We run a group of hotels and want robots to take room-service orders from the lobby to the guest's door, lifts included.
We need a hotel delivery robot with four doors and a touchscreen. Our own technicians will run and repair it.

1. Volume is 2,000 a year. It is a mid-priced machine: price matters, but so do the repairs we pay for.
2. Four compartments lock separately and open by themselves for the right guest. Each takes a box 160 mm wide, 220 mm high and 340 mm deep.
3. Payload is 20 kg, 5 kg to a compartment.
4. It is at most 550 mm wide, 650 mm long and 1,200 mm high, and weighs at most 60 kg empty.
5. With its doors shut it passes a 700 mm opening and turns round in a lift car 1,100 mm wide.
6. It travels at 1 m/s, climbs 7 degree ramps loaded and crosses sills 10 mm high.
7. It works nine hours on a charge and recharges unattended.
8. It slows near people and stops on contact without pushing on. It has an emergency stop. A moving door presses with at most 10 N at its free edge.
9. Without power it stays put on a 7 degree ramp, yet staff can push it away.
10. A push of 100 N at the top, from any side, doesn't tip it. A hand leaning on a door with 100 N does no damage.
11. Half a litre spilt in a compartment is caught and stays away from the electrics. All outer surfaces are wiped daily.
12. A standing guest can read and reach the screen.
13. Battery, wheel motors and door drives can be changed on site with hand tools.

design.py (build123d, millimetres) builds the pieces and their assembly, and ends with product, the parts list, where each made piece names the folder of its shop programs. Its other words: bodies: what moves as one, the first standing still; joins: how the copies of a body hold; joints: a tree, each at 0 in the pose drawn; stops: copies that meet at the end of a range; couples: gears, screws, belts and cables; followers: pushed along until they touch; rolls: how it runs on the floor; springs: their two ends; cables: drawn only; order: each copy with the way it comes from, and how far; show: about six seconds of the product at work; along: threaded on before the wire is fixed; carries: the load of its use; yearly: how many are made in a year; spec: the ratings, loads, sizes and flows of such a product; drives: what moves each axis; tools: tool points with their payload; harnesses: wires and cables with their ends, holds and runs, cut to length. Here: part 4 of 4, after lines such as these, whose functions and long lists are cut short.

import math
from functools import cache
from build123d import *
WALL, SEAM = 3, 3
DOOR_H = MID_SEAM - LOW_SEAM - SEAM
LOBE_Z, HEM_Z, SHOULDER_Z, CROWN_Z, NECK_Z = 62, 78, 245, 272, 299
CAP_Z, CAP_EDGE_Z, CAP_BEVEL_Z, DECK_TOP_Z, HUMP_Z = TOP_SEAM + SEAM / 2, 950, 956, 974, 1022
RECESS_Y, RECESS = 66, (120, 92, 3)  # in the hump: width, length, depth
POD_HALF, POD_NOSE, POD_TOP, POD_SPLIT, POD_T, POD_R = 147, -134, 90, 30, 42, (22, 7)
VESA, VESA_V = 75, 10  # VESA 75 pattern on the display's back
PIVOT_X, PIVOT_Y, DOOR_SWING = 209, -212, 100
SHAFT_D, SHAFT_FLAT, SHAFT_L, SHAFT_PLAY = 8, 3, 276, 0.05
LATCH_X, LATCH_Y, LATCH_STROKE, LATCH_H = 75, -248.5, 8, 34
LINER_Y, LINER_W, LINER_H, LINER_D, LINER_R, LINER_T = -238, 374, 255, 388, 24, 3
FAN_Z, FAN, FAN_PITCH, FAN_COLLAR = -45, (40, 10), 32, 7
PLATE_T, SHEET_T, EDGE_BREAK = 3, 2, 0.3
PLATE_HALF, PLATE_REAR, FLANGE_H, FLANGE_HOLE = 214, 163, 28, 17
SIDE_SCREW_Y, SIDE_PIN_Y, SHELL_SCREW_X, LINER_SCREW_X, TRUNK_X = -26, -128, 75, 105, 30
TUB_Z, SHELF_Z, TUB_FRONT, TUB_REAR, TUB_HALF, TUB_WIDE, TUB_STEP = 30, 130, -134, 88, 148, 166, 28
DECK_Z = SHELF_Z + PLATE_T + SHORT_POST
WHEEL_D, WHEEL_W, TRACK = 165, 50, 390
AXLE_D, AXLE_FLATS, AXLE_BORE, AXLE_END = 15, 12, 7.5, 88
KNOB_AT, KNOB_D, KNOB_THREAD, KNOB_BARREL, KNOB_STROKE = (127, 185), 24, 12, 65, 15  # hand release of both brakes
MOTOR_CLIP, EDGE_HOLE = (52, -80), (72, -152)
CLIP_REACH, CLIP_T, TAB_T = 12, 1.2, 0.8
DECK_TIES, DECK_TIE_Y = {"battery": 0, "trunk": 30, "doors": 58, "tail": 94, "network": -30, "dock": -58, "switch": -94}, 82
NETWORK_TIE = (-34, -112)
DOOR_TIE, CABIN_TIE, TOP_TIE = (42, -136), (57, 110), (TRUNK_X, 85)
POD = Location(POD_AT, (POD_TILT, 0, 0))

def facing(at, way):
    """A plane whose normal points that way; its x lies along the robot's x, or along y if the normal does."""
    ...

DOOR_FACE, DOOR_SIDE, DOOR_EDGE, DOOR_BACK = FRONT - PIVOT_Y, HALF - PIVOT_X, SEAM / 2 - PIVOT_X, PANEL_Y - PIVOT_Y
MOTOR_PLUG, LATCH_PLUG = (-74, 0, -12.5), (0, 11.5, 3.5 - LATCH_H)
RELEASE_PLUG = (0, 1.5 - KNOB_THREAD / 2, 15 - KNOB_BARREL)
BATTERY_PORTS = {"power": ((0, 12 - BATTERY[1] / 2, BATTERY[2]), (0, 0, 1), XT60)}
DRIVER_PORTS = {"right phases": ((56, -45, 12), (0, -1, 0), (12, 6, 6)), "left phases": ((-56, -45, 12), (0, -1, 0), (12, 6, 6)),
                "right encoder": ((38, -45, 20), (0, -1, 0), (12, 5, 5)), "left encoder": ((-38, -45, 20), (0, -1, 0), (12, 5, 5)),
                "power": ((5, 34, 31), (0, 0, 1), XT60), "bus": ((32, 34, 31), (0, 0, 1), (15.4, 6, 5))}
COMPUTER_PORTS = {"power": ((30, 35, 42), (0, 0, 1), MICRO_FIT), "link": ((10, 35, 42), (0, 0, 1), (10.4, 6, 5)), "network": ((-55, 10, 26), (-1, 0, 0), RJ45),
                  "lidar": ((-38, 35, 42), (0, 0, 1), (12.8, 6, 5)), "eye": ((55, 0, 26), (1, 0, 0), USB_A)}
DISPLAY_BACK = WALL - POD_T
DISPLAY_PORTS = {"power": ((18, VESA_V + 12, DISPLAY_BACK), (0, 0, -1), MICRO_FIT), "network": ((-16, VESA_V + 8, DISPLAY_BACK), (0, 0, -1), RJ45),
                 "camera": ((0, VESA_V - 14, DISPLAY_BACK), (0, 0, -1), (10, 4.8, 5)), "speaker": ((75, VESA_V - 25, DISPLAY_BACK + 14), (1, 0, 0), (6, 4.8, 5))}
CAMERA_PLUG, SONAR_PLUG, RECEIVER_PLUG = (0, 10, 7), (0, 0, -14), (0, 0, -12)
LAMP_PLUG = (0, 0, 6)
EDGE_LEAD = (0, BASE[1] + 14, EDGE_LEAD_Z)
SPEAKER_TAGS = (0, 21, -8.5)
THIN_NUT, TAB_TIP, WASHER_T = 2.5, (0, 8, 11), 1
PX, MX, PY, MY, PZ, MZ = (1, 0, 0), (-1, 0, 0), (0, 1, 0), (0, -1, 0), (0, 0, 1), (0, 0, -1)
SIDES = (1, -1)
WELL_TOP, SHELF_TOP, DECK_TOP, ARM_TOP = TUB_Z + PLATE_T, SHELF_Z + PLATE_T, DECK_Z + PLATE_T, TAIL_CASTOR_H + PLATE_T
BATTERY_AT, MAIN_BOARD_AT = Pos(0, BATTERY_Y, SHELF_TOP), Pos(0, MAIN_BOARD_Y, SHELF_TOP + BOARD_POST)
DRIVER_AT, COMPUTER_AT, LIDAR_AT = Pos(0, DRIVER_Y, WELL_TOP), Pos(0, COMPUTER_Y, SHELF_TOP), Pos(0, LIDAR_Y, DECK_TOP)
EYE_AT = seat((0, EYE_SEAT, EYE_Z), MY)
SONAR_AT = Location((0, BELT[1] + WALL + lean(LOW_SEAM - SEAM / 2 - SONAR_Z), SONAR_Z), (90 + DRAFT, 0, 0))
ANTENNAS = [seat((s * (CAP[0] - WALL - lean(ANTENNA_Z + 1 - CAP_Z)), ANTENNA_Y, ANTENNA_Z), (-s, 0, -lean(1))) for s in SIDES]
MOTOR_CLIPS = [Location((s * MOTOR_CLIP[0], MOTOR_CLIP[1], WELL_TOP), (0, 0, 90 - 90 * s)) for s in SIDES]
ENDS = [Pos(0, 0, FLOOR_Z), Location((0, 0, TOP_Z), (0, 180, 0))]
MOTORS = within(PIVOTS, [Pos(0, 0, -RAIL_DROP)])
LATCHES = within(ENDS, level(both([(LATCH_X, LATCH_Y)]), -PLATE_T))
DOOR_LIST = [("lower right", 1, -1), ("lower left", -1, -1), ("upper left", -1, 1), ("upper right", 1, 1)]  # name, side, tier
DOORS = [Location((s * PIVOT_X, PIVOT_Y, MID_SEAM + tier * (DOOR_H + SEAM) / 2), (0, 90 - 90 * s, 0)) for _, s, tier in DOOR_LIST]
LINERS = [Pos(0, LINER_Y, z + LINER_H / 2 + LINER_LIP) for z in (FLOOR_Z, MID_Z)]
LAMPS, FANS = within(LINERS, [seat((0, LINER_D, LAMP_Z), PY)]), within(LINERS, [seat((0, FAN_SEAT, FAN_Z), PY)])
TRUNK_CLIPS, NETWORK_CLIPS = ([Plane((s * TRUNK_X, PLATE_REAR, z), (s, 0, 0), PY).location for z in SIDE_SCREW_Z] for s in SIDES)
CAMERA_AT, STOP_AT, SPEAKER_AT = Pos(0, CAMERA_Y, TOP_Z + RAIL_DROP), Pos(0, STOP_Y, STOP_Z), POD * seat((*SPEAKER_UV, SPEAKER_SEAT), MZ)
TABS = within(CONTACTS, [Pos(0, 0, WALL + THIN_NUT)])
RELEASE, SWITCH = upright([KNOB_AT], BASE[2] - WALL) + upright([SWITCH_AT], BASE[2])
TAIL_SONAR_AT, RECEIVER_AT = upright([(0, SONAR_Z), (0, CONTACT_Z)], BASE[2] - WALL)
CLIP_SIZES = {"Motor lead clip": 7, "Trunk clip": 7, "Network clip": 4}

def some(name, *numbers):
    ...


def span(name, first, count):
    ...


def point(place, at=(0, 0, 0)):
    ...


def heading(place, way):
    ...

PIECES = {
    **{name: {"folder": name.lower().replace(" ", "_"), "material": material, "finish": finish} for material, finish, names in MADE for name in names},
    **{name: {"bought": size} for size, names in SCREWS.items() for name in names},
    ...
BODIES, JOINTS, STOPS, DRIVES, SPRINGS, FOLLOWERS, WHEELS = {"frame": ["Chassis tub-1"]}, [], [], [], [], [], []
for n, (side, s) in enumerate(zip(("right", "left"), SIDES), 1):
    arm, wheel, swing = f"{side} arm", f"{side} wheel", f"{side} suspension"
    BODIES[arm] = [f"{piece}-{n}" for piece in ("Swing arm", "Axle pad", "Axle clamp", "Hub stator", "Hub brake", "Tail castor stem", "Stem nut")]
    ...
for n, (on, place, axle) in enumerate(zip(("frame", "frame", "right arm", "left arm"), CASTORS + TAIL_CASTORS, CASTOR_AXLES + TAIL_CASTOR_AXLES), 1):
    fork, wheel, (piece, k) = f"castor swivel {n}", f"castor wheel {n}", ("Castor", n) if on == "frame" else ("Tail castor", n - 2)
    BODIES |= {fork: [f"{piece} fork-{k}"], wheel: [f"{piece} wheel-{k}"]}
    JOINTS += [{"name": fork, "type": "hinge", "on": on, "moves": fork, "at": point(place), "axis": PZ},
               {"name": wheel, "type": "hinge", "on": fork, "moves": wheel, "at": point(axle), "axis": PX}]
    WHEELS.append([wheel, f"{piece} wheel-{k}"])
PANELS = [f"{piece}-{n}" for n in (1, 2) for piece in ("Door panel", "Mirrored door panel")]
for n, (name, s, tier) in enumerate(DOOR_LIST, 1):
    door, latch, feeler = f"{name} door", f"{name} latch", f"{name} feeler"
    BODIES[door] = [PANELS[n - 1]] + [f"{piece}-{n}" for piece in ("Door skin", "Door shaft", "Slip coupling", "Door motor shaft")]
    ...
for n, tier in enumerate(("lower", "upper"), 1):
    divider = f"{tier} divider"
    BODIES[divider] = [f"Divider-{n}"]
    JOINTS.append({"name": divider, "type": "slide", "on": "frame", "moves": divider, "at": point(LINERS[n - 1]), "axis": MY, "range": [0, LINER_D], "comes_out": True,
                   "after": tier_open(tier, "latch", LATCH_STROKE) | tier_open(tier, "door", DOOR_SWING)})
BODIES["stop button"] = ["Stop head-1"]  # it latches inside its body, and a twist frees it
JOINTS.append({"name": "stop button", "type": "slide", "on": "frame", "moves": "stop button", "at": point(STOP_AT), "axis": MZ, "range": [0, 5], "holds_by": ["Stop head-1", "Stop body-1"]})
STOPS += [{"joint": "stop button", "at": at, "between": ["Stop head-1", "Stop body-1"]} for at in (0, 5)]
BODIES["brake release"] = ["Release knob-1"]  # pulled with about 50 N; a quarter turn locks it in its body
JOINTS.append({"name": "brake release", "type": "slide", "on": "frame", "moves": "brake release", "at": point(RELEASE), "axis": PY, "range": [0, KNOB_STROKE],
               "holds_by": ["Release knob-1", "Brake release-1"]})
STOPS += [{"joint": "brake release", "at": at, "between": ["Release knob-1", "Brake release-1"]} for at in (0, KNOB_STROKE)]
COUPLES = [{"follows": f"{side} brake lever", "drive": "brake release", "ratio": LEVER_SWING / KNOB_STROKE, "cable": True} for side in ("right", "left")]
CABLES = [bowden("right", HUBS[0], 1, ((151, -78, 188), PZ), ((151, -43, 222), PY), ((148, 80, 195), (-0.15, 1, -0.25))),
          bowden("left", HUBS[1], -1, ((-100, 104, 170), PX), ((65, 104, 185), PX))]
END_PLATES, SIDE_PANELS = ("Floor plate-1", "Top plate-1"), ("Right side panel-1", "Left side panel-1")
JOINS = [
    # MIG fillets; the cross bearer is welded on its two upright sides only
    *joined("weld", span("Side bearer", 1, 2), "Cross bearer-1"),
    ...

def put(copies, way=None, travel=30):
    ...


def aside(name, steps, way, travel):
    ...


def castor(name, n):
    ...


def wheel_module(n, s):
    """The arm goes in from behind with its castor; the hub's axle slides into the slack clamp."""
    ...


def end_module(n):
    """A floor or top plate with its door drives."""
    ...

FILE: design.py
def compartment(n):
    """A liner, lowered between the posts."""
    return [*aside(f"compartment {n}", [
        put(f"Liner-{n}"), {"put": span("Drip tray", 2 * n - 1, 2), "path": [[0, 0, 10], [0, -LINER_D - 20, 0]]}, put(f"Divider-{n}", MY, LINER_D + 20),
        put(span("Door seal", 2 * n - 1, 2), MY), put([f"Cabin lamp-{n}", f"Cabin fan-{n}"], PY), put(span("Fan screw", 2 * n - 1, 2), PY),
    ], PZ, 560), put(span("Liner screw", 2 * n - 1, 2), PY)]


def door_module(n):
    """A door, built with its shaft and stood in the bush below it."""
    return aside(f"door {n}", [
        put(f"Door skin-{n}"), put(span("Hinge arm", 2 * n - 1, 2), PY, 80), put(PANELS[n - 1], PY, 80), put(span("Door screw", 6 * n - 5, 6), PY),
        put(f"Door shaft-{n}", PZ, SHAFT_L + 20), put(span("Arm set screw", 2 * n - 1, 2), heading(DOORS[n - 1], MX)),
    ], PZ, 300)


POD_UP, POD_DOWN = heading(POD, PZ), heading(POD, MZ)
ORDER = [
    put("Chassis tub-1"), put(span("Tub nut", 1, 18), MZ), put(span("Tub nut", 19, 8) + span("Buffer nut", 1, 2) + span("Backing nut", 1, 4), PZ),
    put(span("Tub nut", 27, 2), MY), put("Grommet-5", PZ),
    put(span("Short post", 1, 4), PZ), put(span("Post screw", 1, 4), MZ),
    castor("Castor", 1), castor("Castor", 2), put(span("Castor bolt", 1, 8), MZ, 140), put(span("Castor nut", 1, 8), PZ),
    *wheel_module(1, 1), *wheel_module(2, -1), put(["Brake release-1", "Release knob-1"], PY, 80), put("Release nut-1", MY, KNOB_BARREL),
    put(["Wheel driver-1", "Computer-1"], PZ, 140), put(span("Unit screw", 1, 8), PZ, 100),
    put(span("Motor lead clip", 1, 2), PZ), put(span("Clip screw", 1, 2), PZ),
    *aside("bridge", [put("Board bridge-1"), put(span("Board standoff", 1, 4), MZ)], PZ, 120), put(span("Bridge screw", 1, 4), PZ),
    put("Main board-1", PZ, 80), put(span("Board screw", 1, 4), PZ),
    *aside("bumper", [put("Front skirt-1"), put("Safety edge-1", MY, 240)], MZ, 140),
    *aside("rear skirt", [put("Rear skirt-1"), put("Fender-1", (1, 1, 0)), put("Fender-2", (-1, 1, 0))], PY, 160), put(span("Skirt screw", 1, 8), MZ, 110),
    put("Edge backing-1", MZ, 70), put(span("Backing screw", 1, 4), MZ),
    *aside("deck", [
        put("Base deck-1"), put(span("Deck rib", 1, 2), MZ), put(span("Deck nut", 1, 4), MZ), put("Edge trim-1", PZ),
        *[step for n in (1, 2) for step in aside(f"damper {n}", [put([f"Damper body-{n}", f"Damper rod-{n}"]), put(f"Damper nut-{n}", PZ)], MZ, 30)], put(span("Damper nut", 3, 2), PZ),
        put(span("Short post", 5, 4), PZ), put(span("Post screw", 9, 4), MZ), put(span("Neck standoff", 1, 4), PZ),
        put(span("Short post", 9, 2), MZ), put(span("Post screw", 25, 2), PZ), put(span("Buffer", 1, 2), MZ),
        put("Lidar-1", PZ), put(span("Sensor screw", 1, 4), MZ), put("Range camera-1", MY), put(span("Sensor screw", 5, 2), PY),
    ], PZ, 140),
    put(span("Post screw", 5, 4), PZ),
    *aside("base cover", [put("Base cover-1"), put("Base window-1", MY)], PZ, 330),
    *aside("belt", [put("Belt-1"), put("Sonar-1", PY)], PZ, 80), put(span("Neck stud", 1, 2) + span("Neck screw", 1, 2), PZ, 80),
    *aside("cabin floor", [
        *end_module(0), *aside("bearers", [put("Cross bearer-1"), put("Side bearer-1", PX), put("Side bearer-2", MX)], MZ, 60),
        put(span("Cabin post", 1, 4), PZ), put(span("Post screw", 17, 4), MZ, 50), put(span("Stop rod", 1, 2), PZ),
        *door_module(1), *door_module(2), put("Set screw-2", PX), put("Set screw-4", MX),
    ], PZ, 80),
    put(span("Post screw", 13, 4), PZ, 60), *compartment(1),
    put(span("Slot nut", 1, 4), PZ, 300), *[step for n in range(1, 5) for step in aside(f"cleat {n}", [put(f"Cleat-{n}"), put(f"Cleat nut-{n}", MZ)], PZ, 300)],
    put(span("Cleat screw", 1, 2), PY), put(span("Cleat screw", 3, 2), MY),
    *aside("middle plate", [put("Middle plate-1"), put("Clinch nut-7", MX), put("Clinch nut-8", PX), put(span("Clinch nut", 9, 4), MY), put(span("Middle bush", 1, 2), PZ)], PZ, 300),
    put(span("Plate screw", 1, 4), PZ),
    *compartment(2), *door_module(3), *door_module(4), put(span("Slot nut", 5, 4), PZ),
    *aside("cabin top", end_module(1), PZ, 60), put(span("Post screw", 21, 4), PZ), put("Set screw-6", MX), put("Set screw-8", PX),
    put(span("Trunk clip", 1, 3) + span("Network clip", 1, 2), PY), put(span("Clip screw", 3, 5), PY),
    *aside("head", [
        put("Cap-1"), put(span("Cap insert", 1, 4), MZ, 50), put(span("Cap bracket", 1, 4), MZ, 50), put(span("Cap screw", 1, 4), MZ, 80), put("Camera window-1", MY),
        put("Antenna-1", MX), put("Antenna-2", PX),
        put(["Stop body-1", "Stop head-1"], PZ), put("Stop nut-1", MZ, 80), put("Stop contacts-1", MZ, 80), put("Cap soffit-1", MZ),
        put("Pod tray-1", POD_UP, 60), put("Speaker-1", POD_UP), put(span("Speaker screw", 1, 4), POD_UP),
        put("Pod bezel-1", POD_UP), put(["Display body-1", "Display glass-1", "Display panel-1"], POD_UP, 60),
        put(span("Pod washer", 1, 4), POD_DOWN, 140), put(span("Pod screw", 1, 4), POD_DOWN, 140),
    ], PZ, 80),
    put(some("Head screw", 1, 3), PX), put(some("Head screw", 2, 4), MX), put("Network clip-3", PY), put("Clip screw-8", PY),
    *[step for n, way in ((1, PX), (2, MX)) for step in (
        *aside(f"side {n}", [put(SIDE_PANELS[n - 1]), put([f"Upper side insert-{n}", f"Lower side insert-{n}"], way)], way, 50), put(span("Shell screw", 3 * n - 2, 3), way))],
    put("Rear shell-1", PY, 300), put(span("Back screw", 1, 4), PY, 70),
    {"group": "battery", "steps": [put("Battery-1"), put(span("Battery pad", 1, 2), PZ), put("Battery pad-3", PY), put("Battery pad-4", MY)]},
    {"put": ["@battery"], "path": [[0, 0, 30], [0, 130, 0]]}, {"put": ["Battery strap-1"], "path": [[0, 0, 30], [0, 100, 0]]}, put(span("Strap screw", 1, 4), PZ, 120),
    *aside("tail", [put("Tail cover-1"), put(span("Charging contact", 1, 2), PY), put(span("Contact nut", 1, 2), MY), put(span("Stud tab", 1, 2), MY),
                    put(span("Tab nut", 1, 2), MY), put("Power switch-1", PY), put(["Sonar-2", "Dock receiver-1"], MY)], PY, 300),
    put(span("Back screw", 5, 4), PY, 100),
]

# ---- Wiring
PINOUT = {
    "battery": ["GND", "VBAT"], "drive": ["GND", "VDRIVE"], "dock": ["VDOCK", "GND"], "switch": ["VKEY", "VSW"], "bus": ["CANH", "CANL", "GND"],
    "computer": ["+12V_PC", "GND"], "display": ["+12V_HEAD", "GND"], "doors": ["VDOOR", "GND", "CANH", "CANL"], "stop": ["VSW", "COIL", "VSW", "PERMIT"],
    "driver": ["CANH", "CANL", "GND", "ENABLE", "CLEAR"],
    "edge": ["EDGE", "GND"], "sonar": ["+3V3", "TRIG", "ECHO", "GND"], "cabin": ["VDOOR", "LAMP", "VDOOR", "FAN"],
    "brake": ["VBRAKE", "BRAKE_LOW"], "release": ["RELEASE", "GND"], "tail sonar": ["+3V3", "TAIL_TRIG", "TAIL_ECHO", "GND"], "receiver": ["+3V3", "BEACON", "GND"],
    **{f"feed {n}": [f"VDOOR{n}", "GND", "CANH", "CANL"] for n in (1, 2)},
    **{f"motor {n}": [f"MOTOR_A{n}", f"MOTOR_B{n}", "+3V3", "GND", f"HALL_A{n}", f"HALL_B{n}"] for n in (1, 2)},
    **{f"latch {n}": ["VDOOR", f"BOLT{n}", f"SHUT{n}", "GND"] for n in (1, 2)},
}
COLOURS = {"GND": "black", "CANH": "yellow", "CANL": "green"}
MAIN = "Main board-1"


def header(ref, board=MAIN):
    return {"board": board, "ref": ref, "keyed": "label"}


def end(copy, place, by, at, out, mouth=None, **more):
    """A plug or terminal on a bought unit, from one of its ports."""
    return {"on": copy, "by": by, "at": point(place, at), "out": heading(place, out), "row": heading(place, facing(at, out).x_dir), "keyed": "label", **more}


def clip(name, n, place):
    return {"by": f"{name}-{n}", "at": point(place, (0, 0, CLIP_SIZES[name] / 2 + CLIP_T)), "along": heading(place, PY)}


def deck_tie(which, d):
    return {"tie": "Base deck-1", "at": [DECK_TIES[which], DECK_TIE_Y, DECK_TOP + d / 2], "along": PY}


def plate_tie(n, x, y, d):
    return {"tie": END_PLATES[n], "at": point(ENDS[n], (x, y, -PLATE_T - d / 2)), "along": PY}


def wires(nets, a, b, size, *amps, first=1):
    """Pin for pin; the wires without a current of their own carry signals."""
    others = iter(("red", "blue", "white", "orange", "grey", "violet"))
    return [[net, f"{a}.{first + i}", f"{b}.{1 + i}", f"{size} {COLOURS.get(net) or next(others)}", (*amps, *[0.05] * 6)[i]] for i, net in enumerate(nets)]


def lead(name, after, a, b, way, nets, size, *amps, cover=None, holds=None):
    run = ["a", *way, "b"]
    return {"name": name, "after": after, "ends": {"a": a, "b": b}, "holds": holds or {}, "runs": [{"via": run, "cover": cover} if cover else run], "wires": wires(nets, "a", "b", size, *amps)}


def ready_made(name, after, a, b, way, kind, d, amps, holds=None):
    return {"name": name, "after": after, "ends": {"a": a, "b": b}, "holds": holds or {}, "runs": [["a", *way, "b"]], "cables": [{"kind": kind, "d": d, "from": "a", "to": "b", "amps": amps}]}


def door_feed(n):
    return [f"VDOOR{n}>VDOOR", *PINOUT["doors"][1:]]


def inline(by, at, out, mate):
    """One half of a plug pair."""
    return {"by": by, "at": list(at), "out": out, "row": PX, "mates": mate}


def tape(copy, at, along):
    return {"by": "tape", "on": copy, "at": list(at), "along": along}


def rocker_switch(copy, place):
    return end(copy, place, "spade 4.8", (0, 0, -22), MZ) | {"row": PZ, "pitch": 7}


def driver(port, by):
    return end("Wheel driver-1", DRIVER_AT, by, *DRIVER_PORTS[port])


def computer(port, by):
    return end("Computer-1", COMPUTER_AT, by, *COMPUTER_PORTS[port])


def display(port, by):
    return end("Display body-1", POD, by, *DISPLAY_PORTS[port])


def hub_lead(n, side, s):
    x = s * MOTOR_CLIP[0]
    return {"name": f"{side} hub motor".capitalize(), "after": "Clip screw-1",
            "ends": {"hub": end(f"Hub stator-{n}", Location(), "lead", (s * AXLE_END, 0, WHEEL_D / 2), (-s, 0, 0)), "brake": header(f"J{10 + n}") | {"after": "Board screw-1"},
                     "phases": driver(f"{side} phases", "MR30"), "encoder": driver(f"{side} encoder", "JST PH 5")},
            "holds": {"clip": clip("Motor lead clip", n, MOTOR_CLIPS[n - 1])},
            "runs": [{"via": ["hub", 215, [x, -35, 92], [x, -90, 98], [x, -118, 66], "clip"], "cover": "sleeve"}, ["clip", 60, "phases"], ["clip", 75, "encoder"],
                     ["clip", 190, [s * 72, -52, 75], [s * 72, -62, 165], "brake"]],
            "wires": wires([f"PHASE_{p}{n}" for p in "UVW"], "hub", "phases", "AWG16 silicone", 10, 10, 10)
            + wires([f"+5V_ENC{n}", "GND", *[f"ENC_{p}{n}" for p in "ABZ"]], "hub", "encoder", "AWG28 PTFE", first=4)
            + wires(PINOUT["brake"], "hub", "brake", "AWG24 PTFE", 0.5, 0.5, first=9)}


def door_loom(n):
    """One door's motor and latch; both stand still, so no wire crosses the hinge."""
    tier, k = divmod(n - 1, 2)
    board, s = f"Door board-{tier + 1}", SIDES[k]

    def via(x, y, z):
        return point(ENDS[tier], (s * x, y, z))

    return {"name": f"{DOOR_LIST[n - 1][0]} door".capitalize(), "after": f"Board screw-{4 * tier + 5}",
            "ends": {"bridge": header(f"J{2 + k}", board), "output": header(f"J{4 + k}", board),
                     "motor": end(f"Door motor-{n}", MOTORS[n - 1], "JST PH 6", MOTOR_PLUG, MX), "latch": end(f"Latch body-{n}", LATCHES[n - 1], "JST PH 4", LATCH_PLUG, PY)},
            "holds": {"tie": plate_tie(tier, s * DOOR_TIE[0], DOOR_TIE[1], 4)},
            "runs": [["bridge", 115, via(34, -80, -44), "tie"], ["output", 120, via(20, -80, -44), "tie"],
                     ["tie", 145, via(66, -174, -30), via(100, -208, -41), "motor"], ["tie", 125, via(52, -174, -32), via(72, -205, -35), "latch"]],
            "wires": wires(PINOUT[f"motor {k + 1}"], "bridge", "motor", "AWG26", 0.6, 0.6) + wires(PINOUT[f"latch {k + 1}"], "output", "latch", "AWG26", 0.25, 0.25)}


def cabin_looms(n, tier):
    """Lamp and fan stay with their liner, which parts from the frame at a plug pair behind it."""
    s, middle, back = SIDES[n - 1], LINERS[n - 1].position.Z, LINER_Y + LINER_D
    x, plug = s * CABIN_TIE[0], point(ENDS[n - 1], (CABIN_TIE[0], 172, 55))
    return [lead(f"{tier} cabin", "Clip screw-3", header("J7", f"Door board-{n}"), inline("Micro-Fit 2x2", plug, (0, 0, -s), f"{tier} liner.frame"),
                 [135, point(ENDS[n - 1], (42, 25, -34)), "tie", 125, point(ENDS[n - 1], (CABIN_TIE[0], 172, -6))], PINOUT["cabin"], "AWG26", cover="twisted",
                 holds={"tie": plate_tie(n - 1, *CABIN_TIE, 3)}),
            {"name": f"{tier} liner", "after": f"Fan screw-{2 * n}",
             "ends": {"frame": inline("Micro-Fit 2x2", plug, (0, 0, s), f"{tier} cabin.b"), "lamp": end(f"Cabin lamp-{n}", LAMPS[n - 1], "JST PH 2", LAMP_PLUG, PZ),
                      "fan": end(f"Cabin fan-{n}", FANS[n - 1], "lead", (0, -FAN[0] / 2, 2), MY)},
             "holds": {"tape": tape(f"Liner-{n}", (x, back + 1.4, middle - s * 5), PZ)},
             "runs": [{"via": ["frame", 70, "tape"], "cover": "twisted"},
                      ["tape", 85 + 35 * n, [0.6 * x, back + 8, middle + 5 + s * 20], [0.1 * x, back + 24, middle + 62], "lamp"], ["tape", 135 - 30 * n, [0.5 * x, back + 6, middle + 4 + s * 14], "fan"]],
             "wires": wires(PINOUT["cabin"][:2], "frame", "lamp", "AWG26") + wires(PINOUT["cabin"][2:], "frame", "fan", "AWG26", first=3)}]


def antenna_lead(n, band, s):
    return ready_made(f"{band} antenna", "Pod screw-1", end(f"Antenna-{n}", ANTENNAS[n - 1], "lead", (3 * s, 0, 1.5), (s, 0, 0)),
                      end("Display body-1", POD, "U.FL", (14 * s, VESA_V - 14, DISPLAY_BACK), MZ, exit=(s, 0, 0), row=heading(POD, PY)),
                      [205, [s * 200, -72, 932], [s * 130, -115, 950], "tape", 62], "coax 1.13", 1.13, 0.05,
                      {"tape": tape("Cap-1", point(POD, (s * 70, VESA_V - 14, -POD_T - WALL - 0.7)), PX)})


# Rails    VBAT, +24V  battery, 24 V, fuses of 30 A in the pack and 25 A on the board; charged at 4 A from the dock contacts through a 7.5 A fuse and two diodes
#          VDRIVE      +24V behind the stop relay, 14 A: wheel driver; a diode across the contact returns braking current to the battery
#                      It is precharged through the stop button and 10 ohm; the relay closes within 2 V, and not at all if the rail hasn't fallen since the last stop.
#          VDOOR1, 2   VDRIVE behind a self-resetting 2.6 A fuse each, 1.8 A: lower and upper door board
#          VKEY, VSW   +24V behind a 4 A fuse, and behind the power switch: converters, relay coil and brakes
#          VBRAKE      VSW through the stop button, 1 A, pulsed down to 0.4 A once the brakes have lifted
#          +12V_PC     converter, 1.8 A: computer, which gives 5 V to lidar and range camera
#          +12V_HEAD   converter, 1.2 A: display, which feeds depth camera and speaker
# Motors   hub motors and their encoders: wheel driver, commanded over Driver bus; their brakes: main board (Right, Left hub motor)
#          The wheel driver is set to hold starts to the rated torque, and to stop when something holds the robot back, at a threshold to be tested on sills.
#          door motors, their Hall encoders, latches and door switches: door boards (the four door looms)
#          A door is shut only when its switch says so; switch and stop rod zero the count after a slip. It opens at a third of the motor's torque.
#          exhaust fans and lamps: door boards (Lower, Upper cabin and liner)
# Sensors  lidar and range camera: computer; depth camera: display; front sonar: lower door board; safety edge: main board; each by the harness of its name
#          rear sonar, dock receiver and the brake release's switch: main board (Tail)
# Stop     one contact of the button drops both brakes at once, and the relay of wheels and doors half a second later (Head, Trunk)
#          The other drops the driver's quick-stop input (CLEAR) at once, and its torque-off input (ENABLE) half a second later; neither passes through the controller (Driver bus).
#          A pressed or broken safety edge drops CLEAR through a comparator, and the motors brake within 20 ms.
#          Without power the brakes hold. To push the robot, staff pull and lock the brake release, which needs no power; while it is out, the relay stays open.
# Within the trunk's braid the two CAN wires are a twisted pair
# The plugs of the lower latches and the front sonar are packed with silicone grease against spills
HEAD_PLUG, NETWORK_PLUG, HUMP_ROOF = (56, 180, 835), (-TRUNK_X, 176, 785), HUMP_Z - WALL - RECESS[2]
HEAD_AMPS, BELT_PLUG, BELT_TAPE_Z = (1.2, 1.2, 1.1, 1.1), (-100, 85, 320), NECK_Z + WALL + 1.4
HARNESSES = [
    lead("Battery", "Strap screw-1", header("J1") | {"after": "Board screw-1"}, end("Battery-1", BATTERY_AT, "XT60", *BATTERY_PORTS["power"]),
         [100, [-10, 42, 215], "tie", 125, [0, 105, 275], [0, 122, 298]], PINOUT["battery"], "AWG12 silicone", 20, 20, cover="braid", holds={"tie": deck_tie("battery", 10)}),
    lead("Drive power", "Board screw-1", header("J2"), driver("power", "XT60") | {"after": "Unit screw-1"}, [170, [12, 55, 198], [5, 70, 135]], PINOUT["drive"], "AWG12 silicone", 14, 14),
    lead("Driver bus", "Board screw-1", header("J7"), driver("bus", "JST XH 5") | {"after": "Unit screw-1"}, [150, [42, 56, 174], [32, 68, 135]], PINOUT["driver"], "AWG24", cover="twisted"),
    hub_lead(1, "right", 1), hub_lead(2, "left", -1),
    lead("Computer power", "Board screw-1", header("J8"), computer("power", "Micro-Fit 2x2"), [120, [30, -140, 205]], PINOUT["computer"], "AWG20", 1.8, 1.8),
    lead("Computer bus", "Board screw-1", header("J9"), computer("link", "JST XH 3"), [115, [10, -140, 198]], PINOUT["bus"], "AWG24", cover="twisted"),
    lead("Safety edge", "Skirt screw-1", header("J10") | {"fitted_in_place": True}, end("Safety edge-1", Location(), "lead", EDGE_LEAD, PY),
         [205, [60, -125, 175], [*EDGE_HOLE, 150], [*EDGE_HOLE, 120], [48, -170, 116], "tape", 120], PINOUT["edge"], "AWG26", cover="sleeve",
         holds={"tape": tape("Chassis tub-1", (20, -210, SHELF_Z - 1.6), PY)}),
    lead("Lidar", "@deck", end("Lidar-1", LIDAR_AT, "JST XH 4", (0, 0, 0), MZ), computer("lidar", "JST XH 4"), [110, [-22, -145, 205]],
         ["+5V_LIDAR", "GND", "LIDAR_TX", "LIDAR_RX"], "AWG24", 0.4, 0.4, cover="twisted"),
    ready_made("Range camera", "@deck", end("Range camera-1", EYE_AT, "USB-C", (0, 0, 0), MZ), computer("eye", "USB-A"), [180, [40, -212, 202], [105, -212, 188]], "USB cable", 3.5, 0.4),
    *[door_loom(n) for n in range(1, 5)], *cabin_looms(1, "Lower"), *cabin_looms(2, "Upper"), antenna_lead(1, "Wi-Fi", 1), antenna_lead(2, "4G", -1),
    lead("Sonar", "Board screw-5", header("J6", "Door board-1"), inline("JST SM 4", BELT_PLUG, PY, "Belt.a"),
         [215, [-20, -45, 325], [-42, 40, 335], "tie", 110, [-80, 140, 345]], PINOUT["sonar"], "AWG26", cover="twisted", holds={"tie": plate_tie(0, -CABIN_TIE[0], CABIN_TIE[1], 3)}),
    lead("Belt", "Sonar-1", inline("JST SM 4", BELT_PLUG, MY, "Sonar.b"), end("Sonar-1", SONAR_AT, "JST PH 4", SONAR_PLUG, MZ), [80, "rear", 140, "front", 150], PINOUT["sonar"], "AWG26", cover="twisted",
         holds={"rear": tape("Belt-1", (BELT_PLUG[0], 0, BELT_TAPE_Z), PY), "front": tape("Belt-1", (-85, -130, BELT_TAPE_Z), (-0.6, 0.8, 0))}),
    lead("Lower door feed", "Neck screw-1", header("J6") | {"after": "@deck"}, header("J1", "Door board-1"),
         [145, [46, 25, 222], "tie", 245, [52, 118, 275], [20, 85, 315], [-25, 30, 320]], door_feed(1), "AWG22", 1.8, 1.8, cover="twisted", holds={"tie": deck_tie("doors", 4)}),
    {"name": "Dock", "after": "@deck",
     "ends": {"a": header("J3"), **{name: end(f"Stud tab-{n}", TABS[n - 1], "spade 6.3", TAB_TIP, PZ) for n, name in ((1, "plus"), (2, "minus"))}},
     "holds": {"tie": deck_tie("dock", 4)},
     "runs": [["a", 130, [-52, 30, 222], "tie"], ["tie", 285, [-52, 135, 325], [-20, 185, 325], [30, 185, 285], "plus"], ["tie", 250, [-72, 125, 320], [-58, 170, 325], "minus"]],
     "wires": [["VDOCK", "a.1", "plus.1", "AWG18 red", 4], ["GND", "a.2", "minus.1", "AWG18 black", 4]]},
    lead("Power switch", "@deck", header("J4"), rocker_switch("Power switch-1", SWITCH),
         [190, [-55, -5, 230], [-80, 35, 248], "tie", 250, [-135, 135, 300], [-135, 170, 335]], PINOUT["switch"], "AWG22", 2.9, 2.9, holds={"tie": deck_tie("switch", 3)}),
    {"name": "Tail", "after": "@deck",
     "ends": {"a": header("J13"), "release": end("Brake release-1", RELEASE, "JST PH 2", RELEASE_PLUG, MY), "sonar": end("Sonar-2", TAIL_SONAR_AT, "JST PH 4", SONAR_PLUG, MZ),
              "receiver": end("Dock receiver-1", RECEIVER_AT, "JST PH 3", RECEIVER_PLUG, MZ)},
     "holds": {"tie": deck_tie("tail", 5)},
     "runs": [{"via": ["a", 205, [52, -20, 225], [80, 30, 252], "tie"], "cover": "braid"}, ["tie", 160, [105, 135, 248], [125, 185, 230], "release"],
              {"via": ["tie", 275, [100, 145, 325], [45, 195, 345], "sonar"], "cover": "twisted"}, {"via": ["tie", 275, [100, 155, 300], [55, 200, 320], [5, 205, 290], "receiver"], "cover": "twisted"}],
     "wires": wires(PINOUT["release"], "a", "release", "AWG26") + wires(PINOUT["tail sonar"], "a", "sonar", "AWG26", first=3)
     + wires(PINOUT["receiver"], "a", "receiver", "AWG26", first=7)},
    {"name": "Trunk", "after": "Clip screw-3",
     "ends": {"main": header("J5") | {"after": "@deck"}, "doors": header("J1", "Door board-2"), "head": inline("Micro-Fit 2x3", HEAD_PLUG, MZ, "Head.trunk")},
     "holds": {"deck": deck_tie("trunk", 7), **{f"clip{n}": clip("Trunk clip", n, place) for n, place in enumerate(TRUNK_CLIPS, 1)}, "top": plate_tie(1, -TOP_TIE[0], TOP_TIE[1], 4),
               "fork": {"at": [TRUNK_X, PLATE_REAR + 5, 760], "along": PZ}},
     "runs": [{"via": ["main", 140, [42, 20, 215], "deck", 185, [30, 125, 280], "clip1", 266, "clip2"], "cover": "braid"}, {"via": ["clip2", 115, "fork", 125, "clip3"], "cover": "braid"},
              ["clip3", 115, [30, 145, 912], "top"], ["top", 110, [32, 25, 930], "doors"], ["fork", 80, "head"]],
     "wires": wires(door_feed(2), "main", "doors", "AWG22", 1.8, 1.8) + wires(PINOUT["display"] + PINOUT["stop"], "main", "head", "AWG22", *HEAD_AMPS, first=5)},
    {"name": "Head", "after": "Pod screw-1",
     "ends": {"trunk": inline("Micro-Fit 2x3", HEAD_PLUG, PZ, "Trunk.head"), "display": display("power", "Micro-Fit 2x2"),
              "stop": end("Stop contacts-1", STOP_AT, "ferrule", (0, -10, -38), MY, pitch=8)},
     "holds": {"fork": {"at": [*HEAD_PLUG[:2], 900], "along": PZ}, "tape": tape("Cap-1", (42, RECESS_Y, HUMP_ROOF - 1.5), PY)},
     "runs": [{"via": ["trunk", 57, "fork"], "cover": "braid"}, ["fork", 115, [35, 150, 938], "stop"], ["fork", 180, [46, 135, 975], "tape", 225, [42, -20, 985], [28, -90, 962], "display"]],
     "wires": wires(PINOUT["display"], "trunk", "display", "AWG22", *HEAD_AMPS[:2]) + wires(PINOUT["stop"], "trunk", "stop", "AWG22", *HEAD_AMPS[2:], first=3)},
    ready_made("Network", "Clip screw-3", computer("network", "RJ45") | {"after": "@deck"}, inline("RJ45", NETWORK_PLUG, MZ, "Head network.a"),
               [170, [-105, -190, 165], [-75, -158, 190], "front", 205, [-32, -40, 222], [-30, 40, 240], "deck", 185, [-30, 125, 280], "clip1", 266, "clip2", 119],
               "Cat6 slim extension cable", 3.8, 0.05,
               {"front": {"tie": "Base deck-1", "at": [*NETWORK_TIE, DECK_Z - 2], "along": PY}, "deck": deck_tie("network", 4),
                **{f"clip{n}": clip("Network clip", n, NETWORK_CLIPS[n - 1]) for n in (1, 2)}}),
    ready_made("Head network", "Pod screw-1", inline("RJ45", NETWORK_PLUG, PZ, "Network.b"), display("network", "RJ45"),
               [74, "clip", 195, [-38, 140, 970], "tape", 230, [-42, -10, 980], [-24, -80, 945]], "Cat6 slim patch cable", 3.8, 0.05,
               {"clip": clip("Network clip", 3, NETWORK_CLIPS[2]) | {"after": "Clip screw-8"}, "tape": tape("Cap-1", (-42, RECESS_Y, HUMP_ROOF - 2), PY)}),
    lead("Depth camera", "Pod screw-1", end("Depth camera-1", CAMERA_AT, "JST PH 4", CAMERA_PLUG, PY, after="@head"), display("camera", "JST PH 4"), [200, [0, -170, 926], [0, -110, 940]],
         ["+5V_USB", "USB_DM", "USB_DP", "GND"], "AWG26", 0.4, 0.05, 0.05, 0.4, cover="twisted"),
    lead("Speaker", "Speaker screw-1", end("Speaker-1", SPEAKER_AT, "solder", SPEAKER_TAGS, PY, pitch=8), display("speaker", "JST PH 2"), [110, point(POD, (118, -25, -25))],
         ["SPEAKER+", "SPEAKER-"], "AWG24", 1, 1, cover="twisted"),
]

ALL_LATCHES, ALL_DOORS = ([f"{name} {what}" for name, _, _ in DOOR_LIST] for what in ("latch", "door"))
product = {
    "name": "Four-door hotel delivery robot",
    "yearly": 2000,
    "pieces": PIECES,
    "bodies": BODIES,
    "joins": JOINS,
    "joints": JOINTS,
    "stops": STOPS,
    "springs": SPRINGS,
    "followers": FOLLOWERS,
    "couples": COUPLES,
    "cables": CABLES,
    "drives": DRIVES,
    "rolls": {"along": MY, "wheels": WHEELS},
    "tools": [{"on": f"Liner-{n}", "at": point(place, (0, LINER_D / 2, LINER_T - LINER_H / 2)), "payload_kg": 10} for n, place in enumerate(LINERS, 1)],
    "carries": [{"on": [f"Liner-{n}"], "newtons": 100} for n in (1, 2)],
    "harnesses": HARNESSES,
    "order": ORDER,
    "show": [
        {"move": {"roll": 500}, "seconds": 1.4},
        {"move": dict.fromkeys(ALL_LATCHES, LATCH_STROKE), "seconds": 0.2},
        {"move": dict.fromkeys(ALL_DOORS, DOOR_SWING), "seconds": 2.2},
        {"move": dict.fromkeys(ALL_DOORS, 0), "seconds": 2.2},
        {"move": dict.fromkeys(ALL_LATCHES, 0), "seconds": 0.2},
        {"move": {"roll": 0}, "seconds": 1.4},
    ],
    "spec": {"grams": 50000, "volts": 24, "run_hours": 9,
             "loads": [{"on": "Door skin-4", "newtons": 100, "way": MZ, "at": point(DOORS[3], (DOOR_EDGE + 20, DOOR_FACE + WALL / 2, DOOR_H / 2))}]},  # a hand leans on a door
}
